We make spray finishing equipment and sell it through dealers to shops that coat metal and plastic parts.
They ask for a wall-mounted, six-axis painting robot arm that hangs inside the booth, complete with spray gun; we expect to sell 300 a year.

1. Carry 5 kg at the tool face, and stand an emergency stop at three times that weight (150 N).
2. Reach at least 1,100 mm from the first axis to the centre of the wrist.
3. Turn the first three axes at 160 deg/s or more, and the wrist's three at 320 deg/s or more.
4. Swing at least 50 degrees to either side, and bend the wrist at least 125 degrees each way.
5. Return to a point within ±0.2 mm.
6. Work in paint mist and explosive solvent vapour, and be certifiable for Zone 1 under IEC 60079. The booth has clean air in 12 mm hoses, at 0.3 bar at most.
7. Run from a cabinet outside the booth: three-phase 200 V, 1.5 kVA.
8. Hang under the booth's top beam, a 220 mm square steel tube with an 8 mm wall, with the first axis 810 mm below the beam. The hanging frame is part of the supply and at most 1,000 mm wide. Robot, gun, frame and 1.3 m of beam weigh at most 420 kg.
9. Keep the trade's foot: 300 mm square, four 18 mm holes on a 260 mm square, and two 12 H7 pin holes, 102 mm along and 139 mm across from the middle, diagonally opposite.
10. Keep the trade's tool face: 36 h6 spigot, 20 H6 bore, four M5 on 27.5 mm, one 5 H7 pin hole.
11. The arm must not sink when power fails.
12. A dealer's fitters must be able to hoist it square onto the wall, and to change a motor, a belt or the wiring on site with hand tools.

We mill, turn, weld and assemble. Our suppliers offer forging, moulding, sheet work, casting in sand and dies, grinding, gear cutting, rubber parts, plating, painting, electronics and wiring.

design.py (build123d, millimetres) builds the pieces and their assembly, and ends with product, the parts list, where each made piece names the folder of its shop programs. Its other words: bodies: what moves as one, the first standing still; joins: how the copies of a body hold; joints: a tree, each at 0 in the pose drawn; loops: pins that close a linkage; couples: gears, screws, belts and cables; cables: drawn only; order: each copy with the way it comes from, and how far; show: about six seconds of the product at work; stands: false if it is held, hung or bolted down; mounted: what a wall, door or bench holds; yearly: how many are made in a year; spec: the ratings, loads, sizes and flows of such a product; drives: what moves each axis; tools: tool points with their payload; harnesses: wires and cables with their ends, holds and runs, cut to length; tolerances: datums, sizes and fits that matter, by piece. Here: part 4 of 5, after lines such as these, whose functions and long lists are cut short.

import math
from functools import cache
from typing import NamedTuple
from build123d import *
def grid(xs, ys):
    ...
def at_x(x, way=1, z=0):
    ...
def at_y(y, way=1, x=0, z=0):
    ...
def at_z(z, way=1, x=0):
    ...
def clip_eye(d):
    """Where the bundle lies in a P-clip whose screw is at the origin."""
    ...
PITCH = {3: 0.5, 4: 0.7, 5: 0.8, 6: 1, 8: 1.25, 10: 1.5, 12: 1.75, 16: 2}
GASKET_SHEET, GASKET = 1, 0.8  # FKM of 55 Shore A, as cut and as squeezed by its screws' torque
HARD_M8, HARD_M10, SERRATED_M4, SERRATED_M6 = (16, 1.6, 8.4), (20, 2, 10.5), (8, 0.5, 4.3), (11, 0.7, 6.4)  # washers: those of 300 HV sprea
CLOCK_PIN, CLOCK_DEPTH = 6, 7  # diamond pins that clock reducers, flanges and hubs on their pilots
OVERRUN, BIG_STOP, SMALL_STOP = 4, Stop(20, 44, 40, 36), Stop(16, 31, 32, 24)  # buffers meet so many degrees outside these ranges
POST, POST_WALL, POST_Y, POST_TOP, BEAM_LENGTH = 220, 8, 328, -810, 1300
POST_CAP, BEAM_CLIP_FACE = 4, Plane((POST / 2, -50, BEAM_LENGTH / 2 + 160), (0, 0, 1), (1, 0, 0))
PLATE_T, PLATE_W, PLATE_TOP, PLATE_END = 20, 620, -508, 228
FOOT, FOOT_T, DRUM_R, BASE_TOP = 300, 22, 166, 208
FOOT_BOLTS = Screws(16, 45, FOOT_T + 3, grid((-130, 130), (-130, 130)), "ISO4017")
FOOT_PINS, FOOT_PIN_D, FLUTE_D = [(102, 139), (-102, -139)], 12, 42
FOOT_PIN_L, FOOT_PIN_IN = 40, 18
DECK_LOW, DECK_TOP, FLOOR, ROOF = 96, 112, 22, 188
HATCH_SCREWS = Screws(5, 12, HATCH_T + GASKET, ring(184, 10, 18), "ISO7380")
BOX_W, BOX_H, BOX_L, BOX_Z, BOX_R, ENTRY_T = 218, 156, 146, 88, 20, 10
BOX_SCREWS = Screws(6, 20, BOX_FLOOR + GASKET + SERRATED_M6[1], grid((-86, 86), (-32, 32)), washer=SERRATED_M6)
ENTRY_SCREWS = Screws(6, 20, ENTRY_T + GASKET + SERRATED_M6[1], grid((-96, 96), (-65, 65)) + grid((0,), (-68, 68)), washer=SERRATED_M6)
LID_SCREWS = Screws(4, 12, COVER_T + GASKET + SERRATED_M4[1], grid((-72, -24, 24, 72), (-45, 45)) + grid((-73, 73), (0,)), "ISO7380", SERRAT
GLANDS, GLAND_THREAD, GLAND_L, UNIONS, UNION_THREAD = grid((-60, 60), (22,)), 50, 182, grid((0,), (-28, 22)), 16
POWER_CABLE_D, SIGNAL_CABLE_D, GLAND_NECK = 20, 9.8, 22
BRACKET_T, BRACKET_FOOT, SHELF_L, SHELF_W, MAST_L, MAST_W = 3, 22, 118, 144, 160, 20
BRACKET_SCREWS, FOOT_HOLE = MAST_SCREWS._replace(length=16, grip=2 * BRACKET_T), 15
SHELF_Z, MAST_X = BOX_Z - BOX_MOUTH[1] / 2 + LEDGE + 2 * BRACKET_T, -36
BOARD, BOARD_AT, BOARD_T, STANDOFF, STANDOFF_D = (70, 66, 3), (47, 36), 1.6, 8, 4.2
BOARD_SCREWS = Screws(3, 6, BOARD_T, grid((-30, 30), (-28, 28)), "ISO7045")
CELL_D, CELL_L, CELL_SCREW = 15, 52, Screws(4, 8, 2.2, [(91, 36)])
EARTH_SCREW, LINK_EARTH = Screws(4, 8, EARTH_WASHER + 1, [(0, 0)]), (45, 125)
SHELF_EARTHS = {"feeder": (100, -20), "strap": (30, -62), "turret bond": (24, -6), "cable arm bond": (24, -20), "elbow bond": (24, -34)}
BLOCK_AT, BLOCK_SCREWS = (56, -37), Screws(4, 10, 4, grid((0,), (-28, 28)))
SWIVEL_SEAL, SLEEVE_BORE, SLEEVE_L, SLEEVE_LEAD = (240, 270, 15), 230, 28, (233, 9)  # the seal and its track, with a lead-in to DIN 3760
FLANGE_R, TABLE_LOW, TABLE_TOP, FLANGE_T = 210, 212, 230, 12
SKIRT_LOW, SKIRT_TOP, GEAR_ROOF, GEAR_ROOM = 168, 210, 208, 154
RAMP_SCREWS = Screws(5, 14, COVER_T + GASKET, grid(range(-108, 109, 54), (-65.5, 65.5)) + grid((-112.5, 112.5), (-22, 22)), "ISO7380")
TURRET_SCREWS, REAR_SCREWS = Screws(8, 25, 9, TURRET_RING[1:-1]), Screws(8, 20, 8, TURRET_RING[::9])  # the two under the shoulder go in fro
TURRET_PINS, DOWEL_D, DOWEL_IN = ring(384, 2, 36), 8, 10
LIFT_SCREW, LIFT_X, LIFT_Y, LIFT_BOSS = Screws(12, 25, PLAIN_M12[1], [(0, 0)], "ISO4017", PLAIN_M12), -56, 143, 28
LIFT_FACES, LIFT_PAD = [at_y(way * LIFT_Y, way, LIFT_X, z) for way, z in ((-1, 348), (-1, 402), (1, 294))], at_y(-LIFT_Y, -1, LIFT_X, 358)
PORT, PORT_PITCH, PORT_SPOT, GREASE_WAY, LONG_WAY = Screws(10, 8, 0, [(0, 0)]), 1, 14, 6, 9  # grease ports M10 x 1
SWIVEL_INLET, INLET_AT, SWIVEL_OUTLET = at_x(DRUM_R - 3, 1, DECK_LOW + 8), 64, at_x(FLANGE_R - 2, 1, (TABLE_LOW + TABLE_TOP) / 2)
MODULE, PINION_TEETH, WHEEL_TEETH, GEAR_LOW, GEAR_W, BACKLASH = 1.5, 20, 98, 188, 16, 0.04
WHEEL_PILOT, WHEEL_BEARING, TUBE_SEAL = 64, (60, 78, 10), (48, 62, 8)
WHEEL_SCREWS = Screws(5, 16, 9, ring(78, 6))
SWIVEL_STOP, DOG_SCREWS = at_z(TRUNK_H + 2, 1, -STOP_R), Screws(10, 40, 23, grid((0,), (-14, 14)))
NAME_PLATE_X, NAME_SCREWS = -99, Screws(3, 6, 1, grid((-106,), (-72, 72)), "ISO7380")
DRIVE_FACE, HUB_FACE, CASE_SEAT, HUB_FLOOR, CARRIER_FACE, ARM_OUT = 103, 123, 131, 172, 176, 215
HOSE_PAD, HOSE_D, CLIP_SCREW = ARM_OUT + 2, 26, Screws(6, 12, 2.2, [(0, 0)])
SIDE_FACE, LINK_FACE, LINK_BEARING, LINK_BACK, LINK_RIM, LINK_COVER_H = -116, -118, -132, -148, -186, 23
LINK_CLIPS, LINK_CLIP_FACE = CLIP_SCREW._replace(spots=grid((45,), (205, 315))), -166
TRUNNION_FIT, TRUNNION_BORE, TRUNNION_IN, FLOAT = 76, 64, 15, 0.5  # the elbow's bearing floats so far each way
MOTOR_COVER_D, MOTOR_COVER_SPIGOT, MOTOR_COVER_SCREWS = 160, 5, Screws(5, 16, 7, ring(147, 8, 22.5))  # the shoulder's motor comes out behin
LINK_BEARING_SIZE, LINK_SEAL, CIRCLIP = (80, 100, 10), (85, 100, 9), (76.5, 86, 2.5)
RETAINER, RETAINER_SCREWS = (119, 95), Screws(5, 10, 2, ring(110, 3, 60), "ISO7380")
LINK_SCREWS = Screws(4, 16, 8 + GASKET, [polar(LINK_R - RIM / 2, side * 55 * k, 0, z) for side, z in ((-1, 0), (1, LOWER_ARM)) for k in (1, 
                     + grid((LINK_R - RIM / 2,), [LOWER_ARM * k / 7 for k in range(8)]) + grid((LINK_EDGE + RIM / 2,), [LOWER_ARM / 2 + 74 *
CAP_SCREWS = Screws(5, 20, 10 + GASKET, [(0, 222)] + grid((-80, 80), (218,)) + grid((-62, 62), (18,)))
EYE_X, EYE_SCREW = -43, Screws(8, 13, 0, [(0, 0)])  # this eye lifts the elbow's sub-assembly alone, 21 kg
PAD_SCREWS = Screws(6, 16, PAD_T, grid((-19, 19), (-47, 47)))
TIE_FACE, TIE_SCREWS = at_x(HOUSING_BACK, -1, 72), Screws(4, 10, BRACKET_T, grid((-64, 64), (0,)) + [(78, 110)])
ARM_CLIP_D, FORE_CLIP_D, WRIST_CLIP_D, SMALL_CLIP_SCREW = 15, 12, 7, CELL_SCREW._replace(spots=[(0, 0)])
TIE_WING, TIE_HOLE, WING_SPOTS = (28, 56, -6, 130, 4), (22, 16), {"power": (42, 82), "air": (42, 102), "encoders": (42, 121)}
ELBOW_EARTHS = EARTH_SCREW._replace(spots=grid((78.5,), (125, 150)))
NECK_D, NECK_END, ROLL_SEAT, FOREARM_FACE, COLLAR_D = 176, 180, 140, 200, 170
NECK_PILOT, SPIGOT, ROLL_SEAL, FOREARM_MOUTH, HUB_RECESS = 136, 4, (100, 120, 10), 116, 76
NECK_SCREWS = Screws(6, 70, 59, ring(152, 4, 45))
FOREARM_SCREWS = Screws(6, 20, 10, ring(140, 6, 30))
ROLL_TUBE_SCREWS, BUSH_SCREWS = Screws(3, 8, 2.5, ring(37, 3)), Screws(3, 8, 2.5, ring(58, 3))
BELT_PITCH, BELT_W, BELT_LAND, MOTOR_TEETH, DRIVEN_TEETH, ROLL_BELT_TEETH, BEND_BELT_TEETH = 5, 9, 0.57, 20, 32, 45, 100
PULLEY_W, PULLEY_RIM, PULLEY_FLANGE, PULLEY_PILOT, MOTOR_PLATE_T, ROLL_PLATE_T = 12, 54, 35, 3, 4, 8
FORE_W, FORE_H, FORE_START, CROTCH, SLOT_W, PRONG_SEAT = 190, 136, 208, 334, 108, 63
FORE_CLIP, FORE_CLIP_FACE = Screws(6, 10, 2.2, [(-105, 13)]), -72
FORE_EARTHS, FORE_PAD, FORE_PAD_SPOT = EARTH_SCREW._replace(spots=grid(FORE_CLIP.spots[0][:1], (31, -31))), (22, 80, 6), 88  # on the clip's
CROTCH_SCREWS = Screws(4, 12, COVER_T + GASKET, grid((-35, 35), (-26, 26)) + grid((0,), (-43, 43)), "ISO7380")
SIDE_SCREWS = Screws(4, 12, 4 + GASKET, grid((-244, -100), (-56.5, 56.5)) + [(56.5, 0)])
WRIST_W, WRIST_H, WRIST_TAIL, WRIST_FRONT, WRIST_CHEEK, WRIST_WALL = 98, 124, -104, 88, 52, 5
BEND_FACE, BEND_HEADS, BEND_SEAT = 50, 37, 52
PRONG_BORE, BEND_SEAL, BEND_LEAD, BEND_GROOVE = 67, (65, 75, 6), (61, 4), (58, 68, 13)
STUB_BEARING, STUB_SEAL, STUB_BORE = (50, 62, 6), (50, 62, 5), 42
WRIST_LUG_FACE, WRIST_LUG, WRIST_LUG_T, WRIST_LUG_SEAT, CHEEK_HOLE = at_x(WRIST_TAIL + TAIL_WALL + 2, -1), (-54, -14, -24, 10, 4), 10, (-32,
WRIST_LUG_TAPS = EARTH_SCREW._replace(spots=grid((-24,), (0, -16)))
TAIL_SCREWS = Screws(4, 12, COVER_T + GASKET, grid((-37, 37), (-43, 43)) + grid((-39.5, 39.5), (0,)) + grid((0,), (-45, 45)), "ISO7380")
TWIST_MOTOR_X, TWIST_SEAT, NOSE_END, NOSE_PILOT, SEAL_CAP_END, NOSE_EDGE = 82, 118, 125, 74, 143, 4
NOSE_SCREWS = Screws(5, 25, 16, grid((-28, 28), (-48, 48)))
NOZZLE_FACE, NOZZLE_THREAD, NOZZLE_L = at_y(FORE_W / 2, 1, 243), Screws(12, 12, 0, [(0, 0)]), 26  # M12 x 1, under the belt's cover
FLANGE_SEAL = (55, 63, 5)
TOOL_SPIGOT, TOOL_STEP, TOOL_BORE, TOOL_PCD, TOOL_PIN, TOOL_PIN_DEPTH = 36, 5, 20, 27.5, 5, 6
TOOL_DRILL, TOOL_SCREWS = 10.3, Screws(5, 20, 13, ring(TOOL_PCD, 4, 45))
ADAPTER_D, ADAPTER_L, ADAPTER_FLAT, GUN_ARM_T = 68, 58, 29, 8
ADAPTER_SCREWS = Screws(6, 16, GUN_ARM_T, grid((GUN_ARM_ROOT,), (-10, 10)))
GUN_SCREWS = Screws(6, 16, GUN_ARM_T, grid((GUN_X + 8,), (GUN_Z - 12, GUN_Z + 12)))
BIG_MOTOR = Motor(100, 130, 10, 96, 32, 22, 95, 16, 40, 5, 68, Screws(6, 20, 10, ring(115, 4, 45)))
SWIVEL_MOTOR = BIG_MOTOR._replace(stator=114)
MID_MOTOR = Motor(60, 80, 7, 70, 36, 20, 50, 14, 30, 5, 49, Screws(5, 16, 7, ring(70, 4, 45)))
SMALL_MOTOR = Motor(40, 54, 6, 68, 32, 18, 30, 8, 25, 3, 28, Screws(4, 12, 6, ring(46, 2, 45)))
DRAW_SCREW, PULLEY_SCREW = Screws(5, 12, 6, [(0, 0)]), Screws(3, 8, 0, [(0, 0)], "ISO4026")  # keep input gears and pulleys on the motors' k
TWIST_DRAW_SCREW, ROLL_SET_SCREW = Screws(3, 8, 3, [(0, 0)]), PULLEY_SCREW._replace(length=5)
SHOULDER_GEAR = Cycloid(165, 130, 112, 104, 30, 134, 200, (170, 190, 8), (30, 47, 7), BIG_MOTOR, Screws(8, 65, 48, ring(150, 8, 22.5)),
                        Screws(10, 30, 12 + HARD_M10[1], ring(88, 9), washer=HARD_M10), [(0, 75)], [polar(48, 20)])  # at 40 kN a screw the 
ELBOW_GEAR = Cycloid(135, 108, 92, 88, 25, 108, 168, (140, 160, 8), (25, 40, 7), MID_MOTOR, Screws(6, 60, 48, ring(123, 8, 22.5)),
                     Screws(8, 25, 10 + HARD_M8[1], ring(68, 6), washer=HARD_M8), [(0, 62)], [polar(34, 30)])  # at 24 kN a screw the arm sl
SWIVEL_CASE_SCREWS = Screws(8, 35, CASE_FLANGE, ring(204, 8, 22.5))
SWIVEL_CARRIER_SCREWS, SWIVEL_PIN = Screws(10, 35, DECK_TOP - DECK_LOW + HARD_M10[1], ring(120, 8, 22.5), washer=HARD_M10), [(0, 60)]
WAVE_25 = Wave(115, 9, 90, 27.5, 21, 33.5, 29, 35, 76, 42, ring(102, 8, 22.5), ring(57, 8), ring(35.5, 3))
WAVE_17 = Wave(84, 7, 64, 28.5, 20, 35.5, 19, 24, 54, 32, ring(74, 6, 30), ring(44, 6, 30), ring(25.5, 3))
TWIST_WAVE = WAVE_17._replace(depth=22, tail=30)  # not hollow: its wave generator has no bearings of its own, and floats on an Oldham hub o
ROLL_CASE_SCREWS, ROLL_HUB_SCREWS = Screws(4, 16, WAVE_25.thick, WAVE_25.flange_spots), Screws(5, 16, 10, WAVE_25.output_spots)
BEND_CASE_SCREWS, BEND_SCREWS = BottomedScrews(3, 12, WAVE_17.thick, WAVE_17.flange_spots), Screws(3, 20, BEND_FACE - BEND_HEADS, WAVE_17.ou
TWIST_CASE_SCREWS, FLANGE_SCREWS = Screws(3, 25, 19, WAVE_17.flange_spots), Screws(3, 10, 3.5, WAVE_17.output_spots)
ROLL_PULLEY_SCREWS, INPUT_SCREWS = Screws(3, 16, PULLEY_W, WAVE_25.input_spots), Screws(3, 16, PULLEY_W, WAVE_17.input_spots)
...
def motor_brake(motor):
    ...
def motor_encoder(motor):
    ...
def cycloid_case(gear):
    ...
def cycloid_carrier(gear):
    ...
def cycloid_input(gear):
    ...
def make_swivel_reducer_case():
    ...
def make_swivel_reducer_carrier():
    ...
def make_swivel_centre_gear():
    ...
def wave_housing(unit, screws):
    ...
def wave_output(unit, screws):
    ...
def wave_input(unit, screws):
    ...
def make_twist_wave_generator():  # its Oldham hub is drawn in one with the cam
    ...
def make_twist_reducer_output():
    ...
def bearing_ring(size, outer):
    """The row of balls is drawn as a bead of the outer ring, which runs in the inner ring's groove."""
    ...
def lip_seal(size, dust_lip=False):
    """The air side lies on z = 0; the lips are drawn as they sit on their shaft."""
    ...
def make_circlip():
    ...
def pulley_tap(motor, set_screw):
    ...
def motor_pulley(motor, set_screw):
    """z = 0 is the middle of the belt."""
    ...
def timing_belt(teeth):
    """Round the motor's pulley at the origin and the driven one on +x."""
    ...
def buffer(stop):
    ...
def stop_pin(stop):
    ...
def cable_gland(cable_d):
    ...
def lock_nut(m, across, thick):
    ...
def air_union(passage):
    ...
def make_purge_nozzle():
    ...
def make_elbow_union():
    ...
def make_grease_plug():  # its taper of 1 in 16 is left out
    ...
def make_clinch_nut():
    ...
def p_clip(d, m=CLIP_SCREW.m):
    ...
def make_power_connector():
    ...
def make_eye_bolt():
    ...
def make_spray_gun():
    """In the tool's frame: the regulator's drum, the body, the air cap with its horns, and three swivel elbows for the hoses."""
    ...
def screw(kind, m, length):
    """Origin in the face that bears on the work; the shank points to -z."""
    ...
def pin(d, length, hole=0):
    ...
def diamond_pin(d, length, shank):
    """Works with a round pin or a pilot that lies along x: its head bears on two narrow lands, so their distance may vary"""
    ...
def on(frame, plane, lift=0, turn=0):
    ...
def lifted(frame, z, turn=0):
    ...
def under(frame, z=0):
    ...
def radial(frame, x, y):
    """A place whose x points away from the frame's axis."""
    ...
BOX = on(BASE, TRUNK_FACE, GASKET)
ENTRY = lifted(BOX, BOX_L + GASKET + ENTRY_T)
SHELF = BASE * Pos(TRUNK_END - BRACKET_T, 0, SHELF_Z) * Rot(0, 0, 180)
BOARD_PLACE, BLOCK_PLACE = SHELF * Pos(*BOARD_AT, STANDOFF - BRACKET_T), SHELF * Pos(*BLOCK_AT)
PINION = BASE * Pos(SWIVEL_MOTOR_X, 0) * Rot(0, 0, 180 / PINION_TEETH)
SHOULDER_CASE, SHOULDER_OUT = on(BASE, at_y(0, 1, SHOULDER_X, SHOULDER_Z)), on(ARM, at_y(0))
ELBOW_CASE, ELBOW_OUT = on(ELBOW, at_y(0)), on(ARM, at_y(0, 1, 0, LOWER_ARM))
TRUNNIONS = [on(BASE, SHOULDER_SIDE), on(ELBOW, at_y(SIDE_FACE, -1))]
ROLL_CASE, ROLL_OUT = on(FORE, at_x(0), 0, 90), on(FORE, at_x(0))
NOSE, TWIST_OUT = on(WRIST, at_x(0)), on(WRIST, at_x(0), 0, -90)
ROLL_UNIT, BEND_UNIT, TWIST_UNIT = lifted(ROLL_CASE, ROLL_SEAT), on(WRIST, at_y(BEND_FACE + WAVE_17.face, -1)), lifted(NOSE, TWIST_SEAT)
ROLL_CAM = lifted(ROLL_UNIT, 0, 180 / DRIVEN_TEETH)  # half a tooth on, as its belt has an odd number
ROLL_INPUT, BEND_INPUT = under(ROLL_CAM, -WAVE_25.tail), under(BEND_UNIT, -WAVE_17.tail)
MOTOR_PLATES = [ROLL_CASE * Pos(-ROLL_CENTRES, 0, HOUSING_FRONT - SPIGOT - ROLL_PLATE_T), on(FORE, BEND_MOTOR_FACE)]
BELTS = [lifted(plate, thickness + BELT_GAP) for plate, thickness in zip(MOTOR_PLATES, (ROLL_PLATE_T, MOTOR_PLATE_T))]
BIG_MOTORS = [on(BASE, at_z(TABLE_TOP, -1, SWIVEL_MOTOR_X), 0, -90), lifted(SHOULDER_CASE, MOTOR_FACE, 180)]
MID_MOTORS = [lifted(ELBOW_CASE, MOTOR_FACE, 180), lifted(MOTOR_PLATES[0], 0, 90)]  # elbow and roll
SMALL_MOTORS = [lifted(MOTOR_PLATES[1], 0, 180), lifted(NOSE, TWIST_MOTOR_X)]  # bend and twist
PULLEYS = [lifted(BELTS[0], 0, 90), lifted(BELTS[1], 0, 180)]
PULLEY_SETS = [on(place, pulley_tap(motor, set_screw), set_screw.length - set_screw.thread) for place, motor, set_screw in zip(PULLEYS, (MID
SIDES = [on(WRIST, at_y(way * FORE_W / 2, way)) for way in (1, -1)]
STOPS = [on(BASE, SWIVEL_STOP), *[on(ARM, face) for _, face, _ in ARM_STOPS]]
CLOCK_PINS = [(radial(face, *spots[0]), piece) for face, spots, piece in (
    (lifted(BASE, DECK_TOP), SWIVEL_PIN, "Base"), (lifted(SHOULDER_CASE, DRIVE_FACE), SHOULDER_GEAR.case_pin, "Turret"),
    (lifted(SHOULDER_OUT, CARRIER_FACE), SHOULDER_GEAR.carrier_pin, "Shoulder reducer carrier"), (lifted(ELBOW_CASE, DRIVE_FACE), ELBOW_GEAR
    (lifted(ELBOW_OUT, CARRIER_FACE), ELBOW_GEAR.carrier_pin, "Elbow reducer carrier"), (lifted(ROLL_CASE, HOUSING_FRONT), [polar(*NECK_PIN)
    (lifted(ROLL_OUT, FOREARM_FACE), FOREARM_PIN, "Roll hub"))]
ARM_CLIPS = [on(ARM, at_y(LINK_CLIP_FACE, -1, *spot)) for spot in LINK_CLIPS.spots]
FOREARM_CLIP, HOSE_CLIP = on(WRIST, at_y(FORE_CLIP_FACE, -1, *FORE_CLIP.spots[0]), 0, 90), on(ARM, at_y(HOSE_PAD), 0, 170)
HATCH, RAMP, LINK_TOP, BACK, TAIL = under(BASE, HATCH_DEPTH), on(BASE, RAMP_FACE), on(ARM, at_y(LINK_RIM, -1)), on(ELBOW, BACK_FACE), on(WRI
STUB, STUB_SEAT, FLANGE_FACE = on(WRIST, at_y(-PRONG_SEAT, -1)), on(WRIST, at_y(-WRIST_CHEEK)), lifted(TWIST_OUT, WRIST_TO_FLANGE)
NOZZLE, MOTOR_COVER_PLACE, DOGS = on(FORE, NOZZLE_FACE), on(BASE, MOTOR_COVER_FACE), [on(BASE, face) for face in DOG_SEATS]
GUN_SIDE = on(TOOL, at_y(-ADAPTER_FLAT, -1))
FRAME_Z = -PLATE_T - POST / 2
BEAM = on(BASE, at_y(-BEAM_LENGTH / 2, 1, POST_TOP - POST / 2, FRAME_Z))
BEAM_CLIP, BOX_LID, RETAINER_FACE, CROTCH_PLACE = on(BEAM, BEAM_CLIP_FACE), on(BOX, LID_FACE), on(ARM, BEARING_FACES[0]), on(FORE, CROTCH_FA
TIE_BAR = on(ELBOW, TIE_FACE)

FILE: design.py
ELBOW_CLIP, ROLL_CLIP, ELBOW_UNION = lifted(under(TIE_BAR * Pos(*TIE_HOLE)), 0, 180), on(TIE_BAR, TAB_FACE), TIE_BAR * Pos(*WING_SPOTS["air"], BRACKET_T)
WRIST_CLIP, WRIST_EARTH = [on(WRIST, WRIST_LUG_FACE) * Pos(*spot) * Rot(0, 0, 180) for spot in WRIST_LUG_TAPS.spots]
# Each earth screw takes one ring terminal, on bare metal: its place and its body
EARTHS = {**{name: (SHELF * Pos(*spot), "base") for name, spot in SHELF_EARTHS.items()}, **{name: (on(BASE, face), "base") for name, face in zip(("base", "booth"), BASE_EARTHS)},
          "turret earth": (on(BASE, TABLE_EARTH), "turret"), "cable arm earth": (on(ARM, at_y(LINK_CLIP_FACE, -1, *LINK_EARTH)), "cable arm"), "arm earth": (on(ARM, ARM_EARTH), "lower arm"),
          **{name: (BACK * Pos(*spot), "elbow") for name, spot in zip(("elbow earth", "forearm bond"), ELBOW_EARTHS.spots)},
          **{name: (on(WRIST, at_y(FORE_CLIP_FACE, -1, *spot)), "forearm") for name, spot in zip(("forearm earth", "wrist bond"), FORE_EARTHS.spots)}, "wrist earth": (WRIST_EARTH, "wrist")}
CELL_CLIP = SHELF * Pos(*CELL_SCREW.spots[0]) * Rot(0, 0, 180)
CELL = on(CELL_CLIP * Pos(*clip_eye(CELL_D)), at_y(CELL_L / 2, -1))
GREASE_PORTS = [on(BASE, SWIVEL_INLET), on(BASE, SWIVEL_OUTLET), *[on(ARM, port) for port in ARM_PORTS], on(SHOULDER_CASE, grease_outlet(SHOULDER_GEAR)[0]), on(ELBOW_CASE, grease_outlet(ELBOW_GEAR)[0])]
SQUEEZE = Pos(0, 0, (GASKET - GASKET_SHEET) / 2)  # a gasket is drawn as cut, into the two faces that squeeze it

# Each set of screws, and the tapped faces that it goes into, with the body of each
FIXINGS = {
    "Foot bolt": (FOOT_BOLTS, [(BASE, "base")]),
    "Hatch screw": (HATCH_SCREWS, [(HATCH, "base")]),
    "Box screw": (BOX_SCREWS, [(on(BASE, TRUNK_FACE), "base")]),
    "Entry screw": (ENTRY_SCREWS, [(lifted(BOX, BOX_L), "base")]),
    "Bracket screw": (BRACKET_SCREWS, [(on(BASE, LEDGE_FACE), "base")]),
    "Board screw": (BOARD_SCREWS, [(BOARD_PLACE, "base")]),
    "Connector screw": (BLOCK_SCREWS, [(BLOCK_PLACE, "base")]),
    "Earth screw": (EARTH_SCREW, list(EARTHS.values())),
    "Cell screw": (CELL_SCREW, [(SHELF, "base")]),
    "Lid screw": (LID_SCREWS, [(BOX_LID, "base")]),
    "Swivel carrier screw": (SWIVEL_CARRIER_SCREWS, [(under(BASE, DECK_TOP), "base")]),
    "Swivel case screw": (SWIVEL_CASE_SCREWS, [(under(BASE, SKIRT_LOW), "turret")]),
    "Dog screw": (DOG_SCREWS, [(place, "turret") for place in DOGS]),
    "Motor cover screw": (MOTOR_COVER_SCREWS, [(MOTOR_COVER_PLACE, "turret")]),
    "Wheel screw": (WHEEL_SCREWS, [(lifted(BASE, GEAR_LOW), "swivel input")]),
    "Mast screw": (MAST_TAPS, [(lifted(BASE, TABLE_TOP), "turret")]),
    "Turret screw": (TURRET_SCREWS, [(lifted(BASE, TABLE_TOP), "turret")]),
    "Rear turret screw": (REAR_SCREWS, [(under(BASE, TABLE_TOP), "turret")]),
    "Turret cover screw": (RAMP_SCREWS, [(RAMP, "turret")]),
    "Name plate screw": (NAME_SCREWS, [(on(BASE, NAME_FACE), "turret")]),
    "Blanking screw": (LIFT_SCREW, [(on(BASE, face), "turret") for face in LIFT_FACES]),
    "Main motor screw": (BIG_MOTOR.screws, [(under(place), "turret") for place in BIG_MOTORS]),
    "Draw screw": (DRAW_SCREW, [(lifted(BIG_MOTORS[1], BIG_MOTOR.reach), "shoulder rotor"), (lifted(MID_MOTORS[0], MID_MOTOR.reach), "elbow rotor")]),
    "Shoulder case screw": (SHOULDER_GEAR.case_screws, [(lifted(SHOULDER_CASE, DRIVE_FACE), "turret")]),
    "Shoulder carrier screw": (SHOULDER_GEAR.carrier_screws, [(lifted(SHOULDER_OUT, CARRIER_FACE), "lower arm")]),
    "Elbow carrier screw": (ELBOW_GEAR.carrier_screws, [(lifted(ELBOW_OUT, CARRIER_FACE), "lower arm")]),
    "Retainer screw": (RETAINER_SCREWS, [(RETAINER_FACE, "cable arm")]),
    "Clip screw": (CLIP_SCREW, [(HOSE_CLIP, "lower arm"), *[(place, "cable arm") for place in ARM_CLIPS], (BEAM_CLIP, "base")]),
    "Cable arm screw": (LINK_SCREWS, [(LINK_TOP, "cable arm")]),
    "Elbow motor screw": (MID_MOTOR.screws, [(under(place), "elbow") for place in MID_MOTORS]),
    "Elbow case screw": (ELBOW_GEAR.case_screws, [(lifted(ELBOW_CASE, DRIVE_FACE), "elbow")]),
    "Elbow cover screw": (CAP_SCREWS, [(BACK, "elbow")]),
    "Tie bar screw": (TIE_SCREWS, [(TIE_BAR, "elbow")]),
    "Small clip screw": (SMALL_CLIP_SCREW, [(ELBOW_CLIP, "elbow"), (ROLL_CLIP, "elbow"), (WRIST_CLIP, "wrist")]),
    "Hanger screw": (PAD_SCREWS, [(on(ELBOW, PAD_FACE), "elbow")]),
    "Neck screw": (NECK_SCREWS, [(on(ELBOW, NECK_FACE), "elbow")]),
    "Roll case screw": (ROLL_CASE_SCREWS, [(ROLL_UNIT, "elbow")]),
    "Roll pulley screw": (ROLL_PULLEY_SCREWS, [(ROLL_INPUT, "roll input")]),
    "Roll plate screw": (ROLL_PLATE_SCREWS, [(under(MOTOR_PLATES[0], ROLL_PLATE_T), "elbow")]),
    "Motor plate screw": (PLATE_SCREWS, [(MOTOR_PLATES[1], "forearm")]),
    "Wrist motor screw": (SMALL_MOTOR.screws, list(zip(map(under, SMALL_MOTORS), ("forearm", "wrist")))),
    "Roll hub screw": (ROLL_HUB_SCREWS, [(lifted(ROLL_OUT, ROLL_FACE), "forearm")]),
    "Roll tube screw": (ROLL_TUBE_SCREWS, [(lifted(ROLL_OUT, HUB_WEB), "forearm")]),
    "Crotch screw": (CROTCH_SCREWS, [(CROTCH_PLACE, "forearm")]),
    "Bush screw": (BUSH_SCREWS, [(lifted(STUB, WAVE_17.thick), "forearm")]),
    "Forearm screw": (FOREARM_SCREWS, [(under(ROLL_OUT, FOREARM_FACE), "forearm")]),
    "Forearm clip screw": (FORE_CLIP, [(on(WRIST, at_y(FORE_CLIP_FACE, -1)), "forearm")]),
    "Prong screw": (BEND_CASE_SCREWS, [(on(WRIST, at_y(PRONG_SEAT)), "forearm"), (STUB, "forearm")]),
    "Side cover screw": (SIDE_SCREWS, [(side, "forearm") for side in SIDES]),
    "Input screw": (INPUT_SCREWS, [(BEND_INPUT, "bend input")]),
    "Twist draw screw": (TWIST_DRAW_SCREW, [(lifted(SMALL_MOTORS[1], SMALL_MOTOR.reach), "twist rotor")]),
    "Bend output screw": (BEND_SCREWS, [(lifted(BEND_UNIT, WAVE_17.face), "wrist")]),
    "Nose screw": (NOSE_SCREWS, [(lifted(NOSE, WRIST_FRONT), "wrist")]),
    "Tail screw": (TAIL_SCREWS, [(TAIL, "wrist")]),
    "Seal cap screw": (TWIST_CASE_SCREWS, [(TWIST_UNIT, "wrist")]),
    "Flange screw": (FLANGE_SCREWS, [(lifted(TWIST_OUT, TWIST_FACE), "flange")]),
    "Tool screw": (TOOL_SCREWS, [(FLANGE_FACE, "flange")]),
    "Adapter screw": (ADAPTER_SCREWS, [(GUN_SIDE, "flange")]),
    "Gun screw": (GUN_SCREWS, [(GUN_SIDE, "flange")]),
}


def fixing(name):
    screws, faces = FIXINGS[name]
    return [face * Pos(x, y, screws.grip) * screw(screws.kind, screws.m, screws.length) for face, _ in faces for x, y in screws.spots]


def washers(name):
    screws, faces = FIXINGS[name]
    return [face * Pos(x, y, screws.web) * pin(*screws.washer) for face, _ in faces for x, y in screws.spots]


def copies(piece, places, lift=0):
    return [lifted(place, lift) * piece for place in places]


def spread(frame, spots):
    return [frame * Pos(*spot) for spot in spots]


if __name__ == "__main__":
    assembly = Compound(children=[
        BEAM * make_frame_beam(),  # Frame beam-1
        *copies(make_frame_post(), spread(on(BASE, at_x(POST_TOP, 1, FRAME_Z)), grid((-POST_Y, POST_Y), (0,)))),  # Frame post
        *copies(make_post_cap(), spread(on(BASE, at_x(PLATE_END - POST_CAP, 1, FRAME_Z)), grid((-POST_Y, POST_Y), (0,)))),  # Post cap
        lifted(BASE, -PLATE_T) * make_wall_plate(),  # Wall plate-1
        BASE * make_base(),  # Base-1
        *copies(pin(30, 3, 17), spread(BASE, FOOT_BOLTS.spots), FOOT_T),  # Foot washer
        lifted(radial(BASE, *FOOT_PINS[0]), -FOOT_PIN_IN) * pin(FOOT_PIN_D, FOOT_PIN_L),  # Foot pin-1
        lifted(radial(BASE, *FOOT_PINS[1]), -FOOT_PIN_IN) * diamond_pin(FOOT_PIN_D, FOOT_PIN_L, FOOT_PIN_IN),  # Foot diamond pin-1
        HATCH * SQUEEZE * make_hatch_gasket(),  # Hatch gasket-1
        lifted(HATCH, GASKET) * make_hatch_cover(),  # Hatch cover-1
        lifted(BOX, -GASKET) * SQUEEZE * make_box_gasket(),  # Box gasket-1
        BOX * make_connection_box(),  # Connection box-1
        lifted(BOX, BOX_L) * SQUEEZE * make_entry_gasket(),  # Entry gasket-1
        lifted(ENTRY, -ENTRY_T) * make_entry_plate(),  # Entry plate-1
        ENTRY * Pos(*GLANDS[0]) * cable_gland(POWER_CABLE_D),  # Power gland-1
        ENTRY * Pos(*GLANDS[1]) * cable_gland(SIGNAL_CABLE_D),  # Cable gland-1
        *copies(lock_nut(GLAND_THREAD, 56, 6), spread(ENTRY, GLANDS), -ENTRY_T - 6),  # Gland nut
        ENTRY * Pos(*UNIONS[0]) * air_union(8),  # Exhaust union-1
        ENTRY * Pos(*UNIONS[1]) * air_union(4),  # Supply union-1
        BOX_LID * SQUEEZE * make_lid_gasket(),  # Lid gasket-1
        lifted(BOX_LID, GASKET) * make_box_lid(),  # Box lid-1
        *copies(make_harness_mast(), [lifted(SHELF, 0, 180), on(BASE, Plane((MAST_X, 0, TABLE_TOP), (0, 0, 1), (1, 0, 0)))]),  # Harness mast
        SHELF * make_connector_bracket(),  # Connector bracket-1
        *copies(pin(STANDOFF_D, STANDOFF, 3), spread(SHELF, STANDOFFS), -BRACKET_T),  # Standoff
        BOARD_PLACE * make_encoder_board(),  # Encoder board-1
        BLOCK_PLACE * make_power_connector(),  # Power connector-1
        *copies(make_clinch_nut(), map(under, spread(SHELF, CLINCH_SPOTS)), BRACKET_T),  # Clinch nut
        *copies(pin(*SERRATED_M4), [place for place, _ in EARTHS.values()]),  # Earth lock washer
        CELL_CLIP * p_clip(CELL_D, CELL_SCREW.m),  # Cell clip-1
        CELL * pin(CELL_D, CELL_L),  # Backup cell-1
        *copies(make_grease_plug(), GREASE_PORTS),  # Grease plug
        BASE * make_centre_tube(),  # Centre tube-1

        under(BASE, BASE_TOP) * lip_seal(SWIVEL_SEAL, dust_lip=True),  # Swivel seal-1
        lifted(BASE, SKIRT_TOP - SLEEVE_L) * make_seal_sleeve(),  # Seal sleeve-1
        *copies(make_stop_dog(), DOGS),  # Stop dog
        *copies(diamond_pin(CLOCK_PIN, 2 * CLOCK_DEPTH, CLOCK_DEPTH), [place for place, _ in CLOCK_PINS], -CLOCK_DEPTH),  # Clocking pin
        BASE * make_swivel_reducer_carrier(),  # Swivel reducer carrier-1
        BASE * make_swivel_reducer_case(),  # Swivel reducer case-1
        BASE * make_swivel_centre_gear(),  # Swivel centre gear-1
        BASE * make_swivel_wheel(),  # Swivel wheel-1
        lifted(BASE, GEAR_ROOF) * bearing_ring(WHEEL_BEARING, False),  # Wheel bearing inner ring-1
        lifted(BASE, GEAR_ROOF) * bearing_ring(WHEEL_BEARING, True),  # Wheel bearing outer ring-1
        under(BASE, TABLE_TOP) * lip_seal(TUBE_SEAL),  # Tube seal-1
        PINION * make_swivel_pinion(),  # Swivel pinion-1
        on(PINION, at_x(-BIG_MOTOR.shaft / 2 - 6, -1, PINION_SET)) * screw("ISO4026", 5, 6),  # Pinion set screw-1
        BASE * make_turntable(),  # Turntable-1
        lifted(radial(BASE, *TURRET_PINS[0]), TABLE_TOP - DOWEL_IN) * pin(DOWEL_D, 2 * DOWEL_IN),  # Turret dowel-1
        lifted(radial(BASE, *TURRET_PINS[1]), TABLE_TOP - DOWEL_IN) * diamond_pin(DOWEL_D, 2 * DOWEL_IN, DOWEL_IN),  # Turret diamond pin-1
        BASE * make_turret(),  # Turret-1
        RAMP * SQUEEZE * make_turret_gasket(),  # Turret gasket-1
        lifted(RAMP, GASKET) * make_turret_cover(),  # Turret cover-1
        on(BASE, NAME_FACE) * make_name_plate(),  # Name plate-1
        BIG_MOTORS[0] * motor_stator(SWIVEL_MOTOR),  # Swivel motor stator-1
        under(PINION, TABLE_TOP) * motor_rotor(SWIVEL_MOTOR),  # Swivel motor rotor-1
        BIG_MOTORS[0] * motor_brake(SWIVEL_MOTOR),  # Swivel motor brake-1
        BIG_MOTORS[0] * motor_encoder(SWIVEL_MOTOR),  # Swivel motor encoder-1
        BIG_MOTORS[1] * motor_stator(BIG_MOTOR),  # Main motor stator-1
        BIG_MOTORS[1] * motor_rotor(BIG_MOTOR),  # Main motor rotor-1
        BIG_MOTORS[1] * motor_brake(BIG_MOTOR),  # Main motor brake-1
        BIG_MOTORS[1] * motor_encoder(BIG_MOTOR),  # Main motor encoder-1
        MOTOR_COVER_PLACE * make_motor_cover(),  # Motor cover-1
        SHOULDER_CASE * make_shoulder_motor_flange(),  # Shoulder motor flange-1
        SHOULDER_CASE * make_shoulder_sleeve(),  # Shoulder sleeve-1
        lifted(SHOULDER_CASE, DRIVE_FACE - SHOULDER_GEAR.input_seal[2]) * lip_seal(SHOULDER_GEAR.input_seal),  # Shoulder input seal-1
        lifted(SHOULDER_CASE, 0, 180) * cycloid_input(SHOULDER_GEAR),  # Shoulder input gear-1
        SHOULDER_CASE * cycloid_case(SHOULDER_GEAR),  # Shoulder reducer case-1
        SHOULDER_OUT * cycloid_carrier(SHOULDER_GEAR),  # Shoulder reducer carrier-1
        lifted(SHOULDER_OUT, HUB_FACE) * lip_seal(SHOULDER_GEAR.seal),  # Shoulder seal-1
        ARM * make_lower_arm(),  # Lower arm-1
        *copies(buffer(BIG_STOP), STOPS[:2]),  # Stop buffer
        *copies(buffer(SMALL_STOP), STOPS[2:]),  # Elbow buffer
        lifted(STOPS[0], -BIG_STOP.depth) * stop_pin(BIG_STOP),  # Swivel stop pin-1
        lifted(STOPS[1], -BIG_STOP.depth) * stop_pin(BIG_STOP),  # Arm stop pin-1
        *copies(stop_pin(SMALL_STOP), STOPS[2:], -SMALL_STOP.depth),  # Elbow stop pin
        *copies(p_clip(HOSE_D), [HOSE_CLIP, BEAM_CLIP]),  # Hose clip
        RETAINER_FACE * make_bearing_retainer(),  # Bearing retainer-1
        TRUNNIONS[0] * make_trunnion(),  # Trunnion-1
        TRUNNIONS[1] * make_elbow_trunnion(),  # Elbow trunnion-1
        *copies(lip_seal(LINK_SEAL), TRUNNIONS, SIDE_FACE - LINK_FACE),  # Trunnion seal
        *copies(bearing_ring(LINK_BEARING_SIZE, False), TRUNNIONS, TRACK),  # Trunnion bearing inner ring
        *copies(bearing_ring(LINK_BEARING_SIZE, True), TRUNNIONS, TRACK),  # Trunnion bearing outer ring
        *copies(make_circlip(), [TRUNNIONS[0], lifted(TRUNNIONS[1], FLOAT)], CLIP_AT),  # Circlip
        ARM * make_cable_arm(),  # Cable arm-1
        *copies(p_clip(ARM_CLIP_D), ARM_CLIPS),  # Arm clip
        LINK_TOP * SQUEEZE * make_cable_arm_gasket(),  # Cable arm gasket-1
        lifted(LINK_TOP, GASKET) * make_cable_arm_cover(),  # Cable arm cover-1
        lifted(ELBOW_OUT, HUB_FACE) * lip_seal(ELBOW_GEAR.seal),  # Elbow seal-1
        ELBOW_OUT * cycloid_carrier(ELBOW_GEAR),  # Elbow reducer carrier-1
        ELBOW_CASE * cycloid_case(ELBOW_GEAR),  # Elbow reducer case-1
        lifted(ELBOW_CASE, 0, 180) * cycloid_input(ELBOW_GEAR),  # Elbow input gear-1
        lifted(ELBOW_CASE, DRIVE_FACE - ELBOW_GEAR.input_seal[2]) * lip_seal(ELBOW_GEAR.input_seal),  # Elbow input seal-1
        ELBOW_CASE * make_elbow_motor_flange(),  # Elbow motor flange-1
        ELBOW_CASE * make_elbow_sleeve(),  # Elbow sleeve-1
        *copies(motor_stator(MID_MOTOR), MID_MOTORS),  # Elbow motor stator
        *copies(motor_rotor(MID_MOTOR), MID_MOTORS),  # Elbow motor rotor
        *copies(motor_brake(MID_MOTOR), MID_MOTORS),  # Elbow motor brake
        *copies(motor_encoder(MID_MOTOR), MID_MOTORS),  # Elbow motor encoder
        ELBOW * make_elbow_housing(),  # Elbow housing-1
        TIE_BAR * make_tie_bar(),  # Tie bar-1
        *copies(make_clinch_nut(), [under(ELBOW_CLIP), under(ROLL_CLIP)], BRACKET_T),  # Tie bar nut
        ELBOW_CLIP * p_clip(ARM_CLIP_D, SMALL_CLIP_SCREW.m),  # Elbow clip-1
        ROLL_CLIP * p_clip(FORE_CLIP_D, SMALL_CLIP_SCREW.m),  # Roll clip-1
        ELBOW_UNION * make_elbow_union(),  # Elbow union-1
        under(ELBOW_UNION, -BRACKET_T) * lock_nut(NOZZLE_THREAD.m, 17, 4),  # Union nut-1
        BACK * SQUEEZE * make_elbow_gasket(),  # Elbow gasket-1
        lifted(BACK, GASKET) * make_elbow_cover(),  # Elbow cover-1
        on(ELBOW, EYE_FACE) * make_eye_bolt(),  # Eye bolt-1
        on(ELBOW, PAD_FACE) * make_hose_hanger(),  # Hose hanger-1
        ROLL_CASE * make_neck(),  # Neck-1
        ROLL_UNIT * wave_housing(WAVE_25, ROLL_CASE_SCREWS),  # Roll reducer housing-1
        lifted(ROLL_OUT, ROLL_SEAT) * wave_output(WAVE_25, ROLL_HUB_SCREWS),  # Roll reducer output-1
        ROLL_CAM * wave_input(WAVE_25, ROLL_PULLEY_SCREWS),  # Roll wave generator-1
        ROLL_INPUT * make_roll_pulley(),  # Roll pulley-1
        BELTS[0] * timing_belt(ROLL_BELT_TEETH),  # Roll belt-1
        under(ROLL_CASE, NECK_END) * lip_seal(ROLL_SEAL),  # Roll seal-1
        MOTOR_PLATES[0] * make_roll_motor_plate(),  # Roll motor plate-1
        PULLEYS[0] * motor_pulley(MID_MOTOR, ROLL_SET_SCREW),  # Roll motor pulley-1
        PULLEY_SETS[0] * screw(ROLL_SET_SCREW.kind, ROLL_SET_SCREW.m, ROLL_SET_SCREW.length),  # Roll set screw-1
        MOTOR_PLATES[1] * make_motor_plate(),  # Motor plate-1
        PULLEYS[1] * motor_pulley(SMALL_MOTOR, PULLEY_SCREW),  # Motor pulley-1
        PULLEY_SETS[1] * screw(PULLEY_SCREW.kind, PULLEY_SCREW.m, PULLEY_SCREW.length),  # Pulley set screw-1
        *copies(motor_stator(SMALL_MOTOR), SMALL_MOTORS),  # Wrist motor stator
        *copies(motor_rotor(SMALL_MOTOR), SMALL_MOTORS),  # Wrist motor rotor
        *copies(motor_brake(SMALL_MOTOR), SMALL_MOTORS),  # Wrist motor brake
        *copies(motor_encoder(SMALL_MOTOR), SMALL_MOTORS),  # Wrist motor encoder
        ROLL_OUT * make_roll_hub(),  # Roll hub-1
        ROLL_OUT * make_roll_sleeve(),  # Roll sleeve-1
        ROLL_OUT * make_roll_tube(),  # Roll tube-1
        FORE * make_forearm(),  # Forearm-1
        CROTCH_PLACE * SQUEEZE * make_crotch_gasket(),  # Crotch gasket-1
        lifted(CROTCH_PLACE, GASKET) * make_crotch_cap(),  # Crotch cap-1
        FOREARM_CLIP * p_clip(FORE_CLIP_D),  # Forearm clip-1
        *copies(SQUEEZE * make_side_gasket(), SIDES),  # Side gasket
        *copies(make_side_cover(), SIDES, GASKET),  # Side cover
        BELTS[1] * timing_belt(BEND_BELT_TEETH),  # Bend belt-1
        BEND_INPUT * make_bend_pulley(),  # Bend pulley-1
        BEND_UNIT * wave_housing(WAVE_17, BEND_CASE_SCREWS),  # Wrist reducer housing-1
        BEND_UNIT * wave_output(WAVE_17, FLANGE_SCREWS),  # Wrist reducer output-1
        BEND_UNIT * wave_input(WAVE_17, INPUT_SCREWS),  # Wrist wave generator-1
        on(WRIST, at_y(0)) * make_bend_sleeve(),  # Bend sleeve-1
        on(WRIST, at_y(BEND_FACE, -1)) * lip_seal(BEND_SEAL),  # Bend seal-1
        STUB * make_wrist_stub(),  # Wrist stub-1
        STUB * make_stub_bush(),  # Stub bush-1
        STUB_SEAT * lip_seal(STUB_SEAL),  # Stub seal-1
        lifted(STUB_SEAT, STUB_SEAL[2]) * bearing_ring(STUB_BEARING, False),  # Stub bearing inner ring-1
        lifted(STUB_SEAT, STUB_SEAL[2]) * bearing_ring(STUB_BEARING, True),  # Stub bearing outer ring-1
        WRIST * make_wrist_body(),  # Wrist body-1
        WRIST_CLIP * p_clip(WRIST_CLIP_D, SMALL_CLIP_SCREW.m),  # Wrist clip-1
        TAIL * SQUEEZE * make_tail_gasket(),  # Tail gasket-1
        lifted(TAIL, GASKET) * make_tail_cover(),  # Tail cover-1
        NOSE * make_wrist_nose(),  # Wrist nose-1
        NOZZLE * make_purge_nozzle(),  # Purge nozzle-1
        TWIST_UNIT * wave_housing(TWIST_WAVE, BEND_CASE_SCREWS),  # Twist reducer housing-1
        lifted(TWIST_OUT, TWIST_SEAT) * make_twist_reducer_output(),  # Twist reducer output-1
        TWIST_UNIT * make_twist_wave_generator(),  # Twist wave generator-1
        NOSE * make_seal_cap(),  # Seal cap-1
        under(NOSE, SEAL_CAP_END) * lip_seal(FLANGE_SEAL),  # Flange seal-1
        TWIST_OUT * make_tool_flange(),  # Tool flange-1
        FLANGE_FACE * Pos(*TOOL_PIN_AT[0], -5) * pin(TOOL_PIN, 12),  # Tool pin-1
        FLANGE_FACE * make_gun_adapter(),  # Gun adapter-1
        GUN_SIDE * make_gun_arm(),  # Gun arm-1
        TOOL * make_spray_gun(),  # Spray gun-1
        *fixing("Foot bolt"),  # Foot bolt
        *fixing("Hatch screw"),  # Hatch screw
        *fixing("Box screw"),  # Box screw
        *fixing("Entry screw"),  # Entry screw
        *fixing("Bracket screw"),  # Bracket screw
        *fixing("Board screw"),  # Board screw
        *fixing("Connector screw"),  # Connector screw
        *fixing("Earth screw"),  # Earth screw
        *fixing("Swivel carrier screw"),  # Swivel carrier screw
        *fixing("Swivel case screw"),  # Swivel case screw
        *fixing("Wheel screw"),  # Wheel screw
        *fixing("Mast screw"),  # Mast screw
        *fixing("Turret screw"),  # Turret screw
        *fixing("Rear turret screw"),  # Rear turret screw
        *fixing("Turret cover screw"),  # Turret cover screw
        *fixing("Name plate screw"),  # Name plate screw
        *fixing("Cell screw"),  # Cell screw
        *fixing("Lid screw"),  # Lid screw
        *fixing("Main motor screw"),  # Main motor screw
        *fixing("Draw screw"),  # Draw screw
        *fixing("Shoulder case screw"),  # Shoulder case screw
        *fixing("Shoulder carrier screw"),  # Shoulder carrier screw
        *fixing("Elbow carrier screw"),  # Elbow carrier screw
        *fixing("Retainer screw"),  # Retainer screw
        *fixing("Clip screw"),  # Clip screw
        *fixing("Cable arm screw"),  # Cable arm screw
        *fixing("Elbow motor screw"),  # Elbow motor screw
        *fixing("Elbow case screw"),  # Elbow case screw
        *fixing("Elbow cover screw"),  # Elbow cover screw
        *fixing("Tie bar screw"),  # Tie bar screw
        *fixing("Hanger screw"),  # Hanger screw
        *fixing("Neck screw"),  # Neck screw
        *fixing("Roll case screw"),  # Roll case screw
        *fixing("Roll pulley screw"),  # Roll pulley screw
        *fixing("Motor plate screw"),  # Motor plate screw
        *fixing("Wrist motor screw"),  # Wrist motor screw
        *fixing("Roll hub screw"),  # Roll hub screw
        *fixing("Forearm screw"),  # Forearm screw
        *fixing("Forearm clip screw"),  # Forearm clip screw
        *fixing("Prong screw"),  # Prong screw
        *fixing("Side cover screw"),  # Side cover screw
        *fixing("Input screw"),  # Input screw
        *fixing("Bend output screw"),  # Bend output screw
        *fixing("Nose screw"),  # Nose screw
        *fixing("Tail screw"),  # Tail screw
        *fixing("Seal cap screw"),  # Seal cap screw
        *fixing("Flange screw"),  # Flange screw
        *fixing("Tool screw"),  # Tool screw
        *fixing("Adapter screw"),  # Adapter screw
        *fixing("Gun screw"),  # Gun screw
        *fixing("Dog screw"),  # Dog screw
        *fixing("Motor cover screw"),  # Motor cover screw
        *fixing("Twist draw screw"),  # Twist draw screw
        *fixing("Blanking screw"),  # Blanking screw
        *fixing("Small clip screw"),  # Small clip screw
        *fixing("Roll plate screw"),  # Roll plate screw
        *fixing("Roll tube screw"),  # Roll tube screw
        *fixing("Crotch screw"),  # Crotch screw
        *fixing("Bush screw"),  # Bush screw
        *washers("Swivel carrier screw"),  # Swivel carrier washer
        *washers("Shoulder carrier screw"),  # Shoulder carrier washer
        *washers("Elbow carrier screw"),  # Elbow carrier washer
        *washers("Box screw"),  # Box washer
        *washers("Entry screw"),  # Entry washer
        *washers("Lid screw"),  # Lid washer
        *washers("Blanking screw"),  # Blanking washer
        *washers("Roll plate screw"),  # Roll plate washer
    ])


# ---------------------------------------------------------------- pieces
def point(frame, x=0, y=0, z=0):
    return [round(v, 3) for v in (frame * Pos(x, y, z)).position]


def way(frame, x=0, y=0, z=1):
    return [round(v, 6) for v in ((frame * Pos(x, y, z)).position - frame.position).normalized()]


def each(text):
    """Copies by name, parted by commas; a name without a number is the first copy."""
    return [name if name[-1].isdigit() or name[0] == "@" else f"{name}-1" for name in text.split(", ")]


def screws_of(name, face=0):
    count = len(FIXINGS[name][0].spots)
    return [f"{name}-{face * count + k + 1}" for k in range(count)]


def washers_of(name, face=0):
    return [copy.replace("screw", "washer") for copy in screws_of(name, face) if FIXINGS[name][0].washer]


def made(names, material, finish):
    return {name: {"folder": name.lower().replace(" ", "_"), "material": material, "finish": finish} for name in names.split(", ")}


def bought(what, material, finish, grams, threads=()):
    return {"bought": what, "material": material, "finish": finish, "grams": grams} | ({"threads": threads} if threads else {})


def taps(plane, screws):
    return [{"male": False, "d": screws.m, "pitch": PITCH[screws.m], "from": point(plane.location, x, y), "to": point(plane.location, x, y, -screws.thread)} for x, y in screws.spots]


def thread(d, pitch, length, male=True):
    return [{"male": male, "d": d, "pitch": pitch, "from": [0, 0, 0], "to": [0, 0, length]}]


def motor_pieces(name, rating, brake, grams, shaft_thread):
    what = f"AC servomotor 200 V {rating}, 6000 rpm, with 24 V spring brake of {brake} N m, absolute encoder and shaft seal"
    looks = (("stator", "steel", "black paint"), ("rotor", "steel", "bright steel"), ("brake", "steel", "dark grey paint"), ("encoder", "PBT-GF30", "#a02018 plastic"))
    return {f"{name} {part}": bought(what, material, finish, g, shaft_thread if part == "rotor" else ()) for (part, material, finish), g in zip(looks, grams)}


def cycloid_pieces(name, gear, what, grams):
    return {f"{name} reducer case": bought(what, "alloy steel", "blackened steel", grams[0]),
            f"{name} reducer carrier": bought(what, "alloy steel", "bright steel", grams[1], taps(at_z(CARRIER_FACE), gear.carrier_screws)),
            f"{name} input gear": bought(what, "alloy steel", "ground steel", grams[2])}


def wave_pieces(name, unit, what, grams, output_screws, input_screws=None):
    return {f"{name} reducer housing": bought(what, "alloy steel", "grey steel", grams[0]),
            f"{name} reducer output": bought(what, "bearing steel", "bright steel", grams[1], taps(at_z(unit.face), output_screws)),
            f"{name} wave generator": bought(what, "alloy steel", "bright steel", grams[2], input_screws and taps(at_z(-unit.tail, -1), input_screws))}


def bearing_pieces(name, size, grams):
    return {f"{name} bearing {side} ring": bought("sealed thin section ball bearing {} x {} x {}, clearance C3".format(*size), "bearing steel", "ground steel", grams / 2) for side in ("inner", "outer")}


WHITE, GREY, BOOTH = "#d6d6de paint", "#7b8690 paint", "#f0f1ea paint"
SWIVEL_REDUCER = "hollow cycloidal reducer, size 50C, 32.54 to 1, 490 N m, with main bearings, oil seal and centre gear"
SEALS = {"Swivel seal": (SWIVEL_SEAL, "Base"), "Tube seal": (TUBE_SEAL, "Turntable"), "Shoulder seal": (SHOULDER_GEAR.seal, "Lower arm"), "Elbow seal": (ELBOW_GEAR.seal, "Lower arm"),
         "Shoulder input seal": (SHOULDER_GEAR.input_seal, "Shoulder motor flange"), "Elbow input seal": (ELBOW_GEAR.input_seal, "Elbow motor flange"),
         "Trunnion seal": (LINK_SEAL, "Cable arm"), "Roll seal": (ROLL_SEAL, "Neck"), "Stub seal": (STUB_SEAL, "Wrist body"), "Bend seal": (BEND_SEAL, "Wrist body"),
         "Flange seal": (FLANGE_SEAL, "Seal cap")}
PIECES = {
    **made("Frame beam, Frame post, Post cap, Wall plate", "mild steel S235", BOOTH),
    **made("Base, Connection box", "aluminium A356", GREY),
    **made("Turntable, Turret, Lower arm, Cable arm, Cable arm cover, Elbow housing, Elbow cover, Forearm, Side cover, Wrist body", "aluminium A356", WHITE),
    **made("Shoulder motor flange, Elbow motor flange, Motor cover, Neck, Roll hub, Wrist nose, Seal cap", "aluminium 6061-T6", WHITE),
    **made("Entry plate, Turret cover, Tail cover, Crotch cap", "aluminium 5052-H32", WHITE),
    **made("Hatch cover, Box lid", "aluminium 5052-H32", GREY),
    **made("Name plate, Gun arm, Hose hanger, Roll motor plate", "aluminium 5052-H32", "anodised aluminium"),
    **made("Roll pulley, Bend pulley, Gun adapter", "aluminium 6061-T6", "anodised aluminium"),
    **made("Centre tube, Seal sleeve, Shoulder sleeve, Elbow sleeve, Roll sleeve, Bend sleeve, Trunnion, Elbow trunnion, Wrist stub", "steel C45", "blackened steel"),
    **made("Roll tube, Stub bush", "acetal (POM)", "white plastic"),
    **made("Stop dog", "steel C45", GREY),
    **made("Tool flange", "steel C45", "nickel"),
    **made("Swivel wheel, Swivel pinion", "alloy steel 42CrMo4", "bright steel"),  # bought at 30 HRC and finish-hobbed, so nothing warps the teeth; their flanks bear 450 MPa at the rated torque
    **made("Harness mast, Connector bracket, Tie bar, Motor plate, Bearing retainer", "mild steel S235", "zinc steel"),
    **made("Hatch gasket, Box gasket, Lid gasket, Entry gasket, Turret gasket, Cable arm gasket, Elbow gasket, Side gasket, Tail gasket, Crotch gasket", "rubber FKM", "#8c8f94 rubber"),
    **made("Encoder board", "FR4", "green"),
    **motor_pieces("Swivel motor", "1.5 kW, 4.77 N m", 8, (3550, 1150, 900, 200), taps(at_z(SWIVEL_MOTOR.reach), DRAW_SCREW)),
    **motor_pieces("Main motor", "1 kW, 3.18 N m", 8, (2900, 900, 900, 200), taps(at_z(BIG_MOTOR.reach), DRAW_SCREW)),
    **motor_pieces("Elbow motor", "400 W, 1.27 N m", 1.9, (850, 300, 470, 80), taps(at_z(MID_MOTOR.reach), DRAW_SCREW)),
    **motor_pieces("Wrist motor", "150 W, 0.477 N m", 0.48, (360, 115, 280, 40), taps(at_z(SMALL_MOTOR.reach), TWIST_DRAW_SCREW)),
    "Swivel reducer case": bought(SWIVEL_REDUCER, "alloy steel", "blackened steel", 6200),
    "Swivel reducer carrier": bought(SWIVEL_REDUCER, "alloy steel", "bright steel", 7600, taps(at_z(DECK_TOP, -1), SWIVEL_CARRIER_SCREWS)),
    "Swivel centre gear": bought(SWIVEL_REDUCER, "alloy steel", "ground steel", 750, taps(at_z(GEAR_LOW), WHEEL_SCREWS)),
    **cycloid_pieces("Shoulder", SHOULDER_GEAR, "two-stage cycloidal reducer, size 42, 141 to 1, 412 N m, with main bearings, oil seal and input gear", (2400, 3900, 170)),
    **cycloid_pieces("Elbow", ELBOW_GEAR, "two-stage cycloidal reducer, size 25, 126 to 1, 245 N m, with main bearings, oil seal and input gear", (1450, 2350, 90)),
    **wave_pieces("Roll", WAVE_25, "strain wave reducer, light hollow unit 25 with crossed roller bearing and oil seals on input and output, 50 to 1, 39 N m", (1040, 400, 200), ROLL_HUB_SCREWS, ROLL_PULLEY_SCREWS),
    **wave_pieces("Wrist", WAVE_17, "strain wave reducer, hollow unit 17 with crossed roller bearing and oil seals on input and output, 50 to 1, 16 N m", (680, 200, 120), FLANGE_SCREWS, INPUT_SCREWS),
    **wave_pieces("Twist", TWIST_WAVE, "strain wave reducer, motor-mount unit 17 with crossed roller bearing and Oldham hub, 50 to 1, 16 N m", (400, 220, 90), FLANGE_SCREWS),
    **bearing_pieces("Wheel", WHEEL_BEARING, 104), **bearing_pieces("Trunnion", LINK_BEARING_SIZE, 152), **bearing_pieces("Stub", STUB_BEARING, 36),
    **{name: bought("rotary shaft seal {} x {} x {}, FKM".format(*size) + ", with a dust lip and grease between the lips" * (size == SWIVEL_SEAL), "rubber FKM", "black rubber",
                    round(size[0] * (size[1] - size[0]) * size[2] / 300)) for name, (size, _) in SEALS.items()},
    "Circlip": bought("external circlip DIN471 80 x 2.5", "spring steel", "blackened steel", 27) | {"flexible": True},
    **{name: bought(f"timing pulley HTD 5M, {MOTOR_TEETH} teeth, 9 mm belt, bore {motor.shaft} with keyway and M3 set screw hole", "aluminium 6061", "aluminium", grams, taps(pulley_tap(motor, set_screw), set_screw))
       for name, motor, set_screw, grams in (("Roll motor pulley", MID_MOTOR, ROLL_SET_SCREW, 20), ("Motor pulley", SMALL_MOTOR, PULLEY_SCREW, 26))},
    **{f"{name} belt": bought(f"timing belt HTD 5M, 9 wide, endless, {teeth * BELT_PITCH} long, {teeth} teeth", "rubber", "black rubber", round(teeth / 6)) | {"flexible": True}
       for name, teeth in (("Roll", ROLL_BELT_TEETH), ("Bend", BEND_BELT_TEETH))},
    **{name: bought(f"polyurethane tube, 90 Shore A, {stop.d} x {stop.pin}, cut {stop.length} long", "polyurethane rubber", "#c9c9c4 plastic", grams)
       for name, stop, grams in (("Stop buffer", BIG_STOP, 41), ("Elbow buffer", SMALL_STOP, 18))},
    **{f"{name} stop pin": {"bought": f"ISO2338 {stop.pin}x{stop.depth + stop.length}"} for name, stop in (("Swivel", BIG_STOP), ("Arm", BIG_STOP), ("Elbow", SMALL_STOP))},
    "Grease plug": bought("taper screw plug DIN906 M10x1, steel, hexagon socket 5", "mild steel S235", "zinc steel", 3.9, thread(PORT.m, PORT_PITCH, -PORT.length)),
    "Backup cell": bought("primary lithium thionyl chloride battery ER14505, 3.6 V 2.4 Ah, sleeved, with fuse and two leads", "steel", "#5a3a8a plastic", 20),
    **{name: bought(f"explosion-proof barrier cable gland M50 x 1.5 for a screened cable of {d} mm, with O-ring and conduit union", "brass", "nickel", 1300, thread(GLAND_THREAD, 1.5, -GLAND_NECK))
       for name, d in (("Power gland", POWER_CABLE_D), ("Cable gland", SIGNAL_CABLE_D))},
    "Gland nut": bought("gland locknut M50 x 1.5", "brass", "nickel", 36, thread(GLAND_THREAD, 1.5, 6, male=False)),
    **{f"{name} union": bought(f"push-in bulkhead union M16 x 1.5 with O-ring, 12 mm hose to {inner}", "brass", "nickel", 60, thread(UNION_THREAD, 1.5, -12))
       for name, inner in (("Supply", "6 mm tube"), ("Exhaust", "open 8 mm bore"))},
    "Purge nozzle": bought("bulkhead air nozzle M12 x 1, push-in for 6 mm tube", "brass", "nickel", 25, thread(NOZZLE_THREAD.m, PORT_PITCH, -NOZZLE_THREAD.length)),
    "Elbow union": bought("push-in bulkhead union M12 x 1 for 6 mm tube", "brass", "nickel", 24, thread(NOZZLE_THREAD.m, PORT_PITCH, -NOZZLE_THREAD.length)),
    "Union nut": bought("bulkhead locknut M12 x 1", "brass", "nickel", 4.5, thread(NOZZLE_THREAD.m, PORT_PITCH, 4, male=False)),
    **{name: bought(f"cushioned loop clamp {d} mm, band 15 wide, rubber-lined steel, for M4", "zinc steel", "zinc steel", d)
       for name, d in (("Cell clip", CELL_D), ("Elbow clip", ARM_CLIP_D), ("Roll clip", FORE_CLIP_D), ("Wrist clip", WRIST_CLIP_D))},
    **{name: bought(f"cushioned loop clamp {d} mm, band 15 wide, rubber-lined steel, for M6", "zinc steel", "zinc steel", d) for name, d in (("Hose clip", HOSE_D), ("Arm clip", ARM_CLIP_D), ("Forearm clip", FORE_CLIP_D))},
    "Power connector": bought("modular feed-through connector, 18 poles 9 A and 18 poles 5 A, 600 V", "PA6-GF30 V0", "#d8d2c0 plastic", 90),
    **{name: bought(f"serrated lock washer DIN6798 A {size[2]}", "spring steel", "zinc steel", grams)
       for names, size, grams in ((("Earth lock washer", "Lid washer"), SERRATED_M4, 0.14), (("Box washer", "Entry washer"), SERRATED_M6, 0.35)) for name in names},
    **{f"{name} carrier washer": {"bought": f"ISO7089 M{FIXINGS[f'{name} carrier screw'][0].m}"} for name in ("Swivel", "Shoulder", "Elbow")},

    **{name: bought(f"diamond locating dowel pin {d} x {length}, hardened and ground, shank p6", "alloy steel", "ground steel", grams) for name, d, length, grams in (
        ("Clocking pin", CLOCK_PIN, 2 * CLOCK_DEPTH, 2.4), ("Turret diamond pin", DOWEL_D, 2 * DOWEL_IN, 6.1), ("Foot diamond pin", FOOT_PIN_D, FOOT_PIN_L, 27))},
    "Eye bolt": bought("eye bolt DIN580 M8", "forged steel C15E", "zinc steel", 55, thread(EYE_SCREW.m, PITCH[EYE_SCREW.m], -EYE_SCREW.length)),
    "Spray gun": bought("automatic air spray gun with paint regulator, nozzle 1.0", "aluminium", "#202226 paint", 900, taps(at_y(-ADAPTER_FLAT, -1), GUN_SCREWS)),
    "Foot washer": {"bought": "ISO7089 M16"}, "Foot pin": {"bought": "ISO2338 12x40"}, "Turret dowel": {"bought": "ISO2338 8x20"}, "Tool pin": {"bought": "ISO2338 5x12"},
    "Standoff": {"bought": "STANDOFF M3x8"}, "Clinch nut": {"bought": "CLINCH M4"}, "Pinion set screw": {"bought": "ISO4026 M5x6"}, "Pulley set screw": {"bought": "ISO4026 M3x8"},
    "Tie bar nut": {"bought": "CLINCH M4"}, "Roll set screw": {"bought": "ISO4026 M3x5"}, "Blanking washer": {"bought": "ISO7089 M12"}, "Roll plate washer": {"bought": "ISO7089 M6"},
    **{name: {"bought": f"{screws.kind} M{screws.m}x{screws.length}", "finish": "zinc steel"} for name, (screws, _) in FIXINGS.items()},
}

# ---------------------------------------------------------------- mechanism
BODIES = {
    "base": "Base",
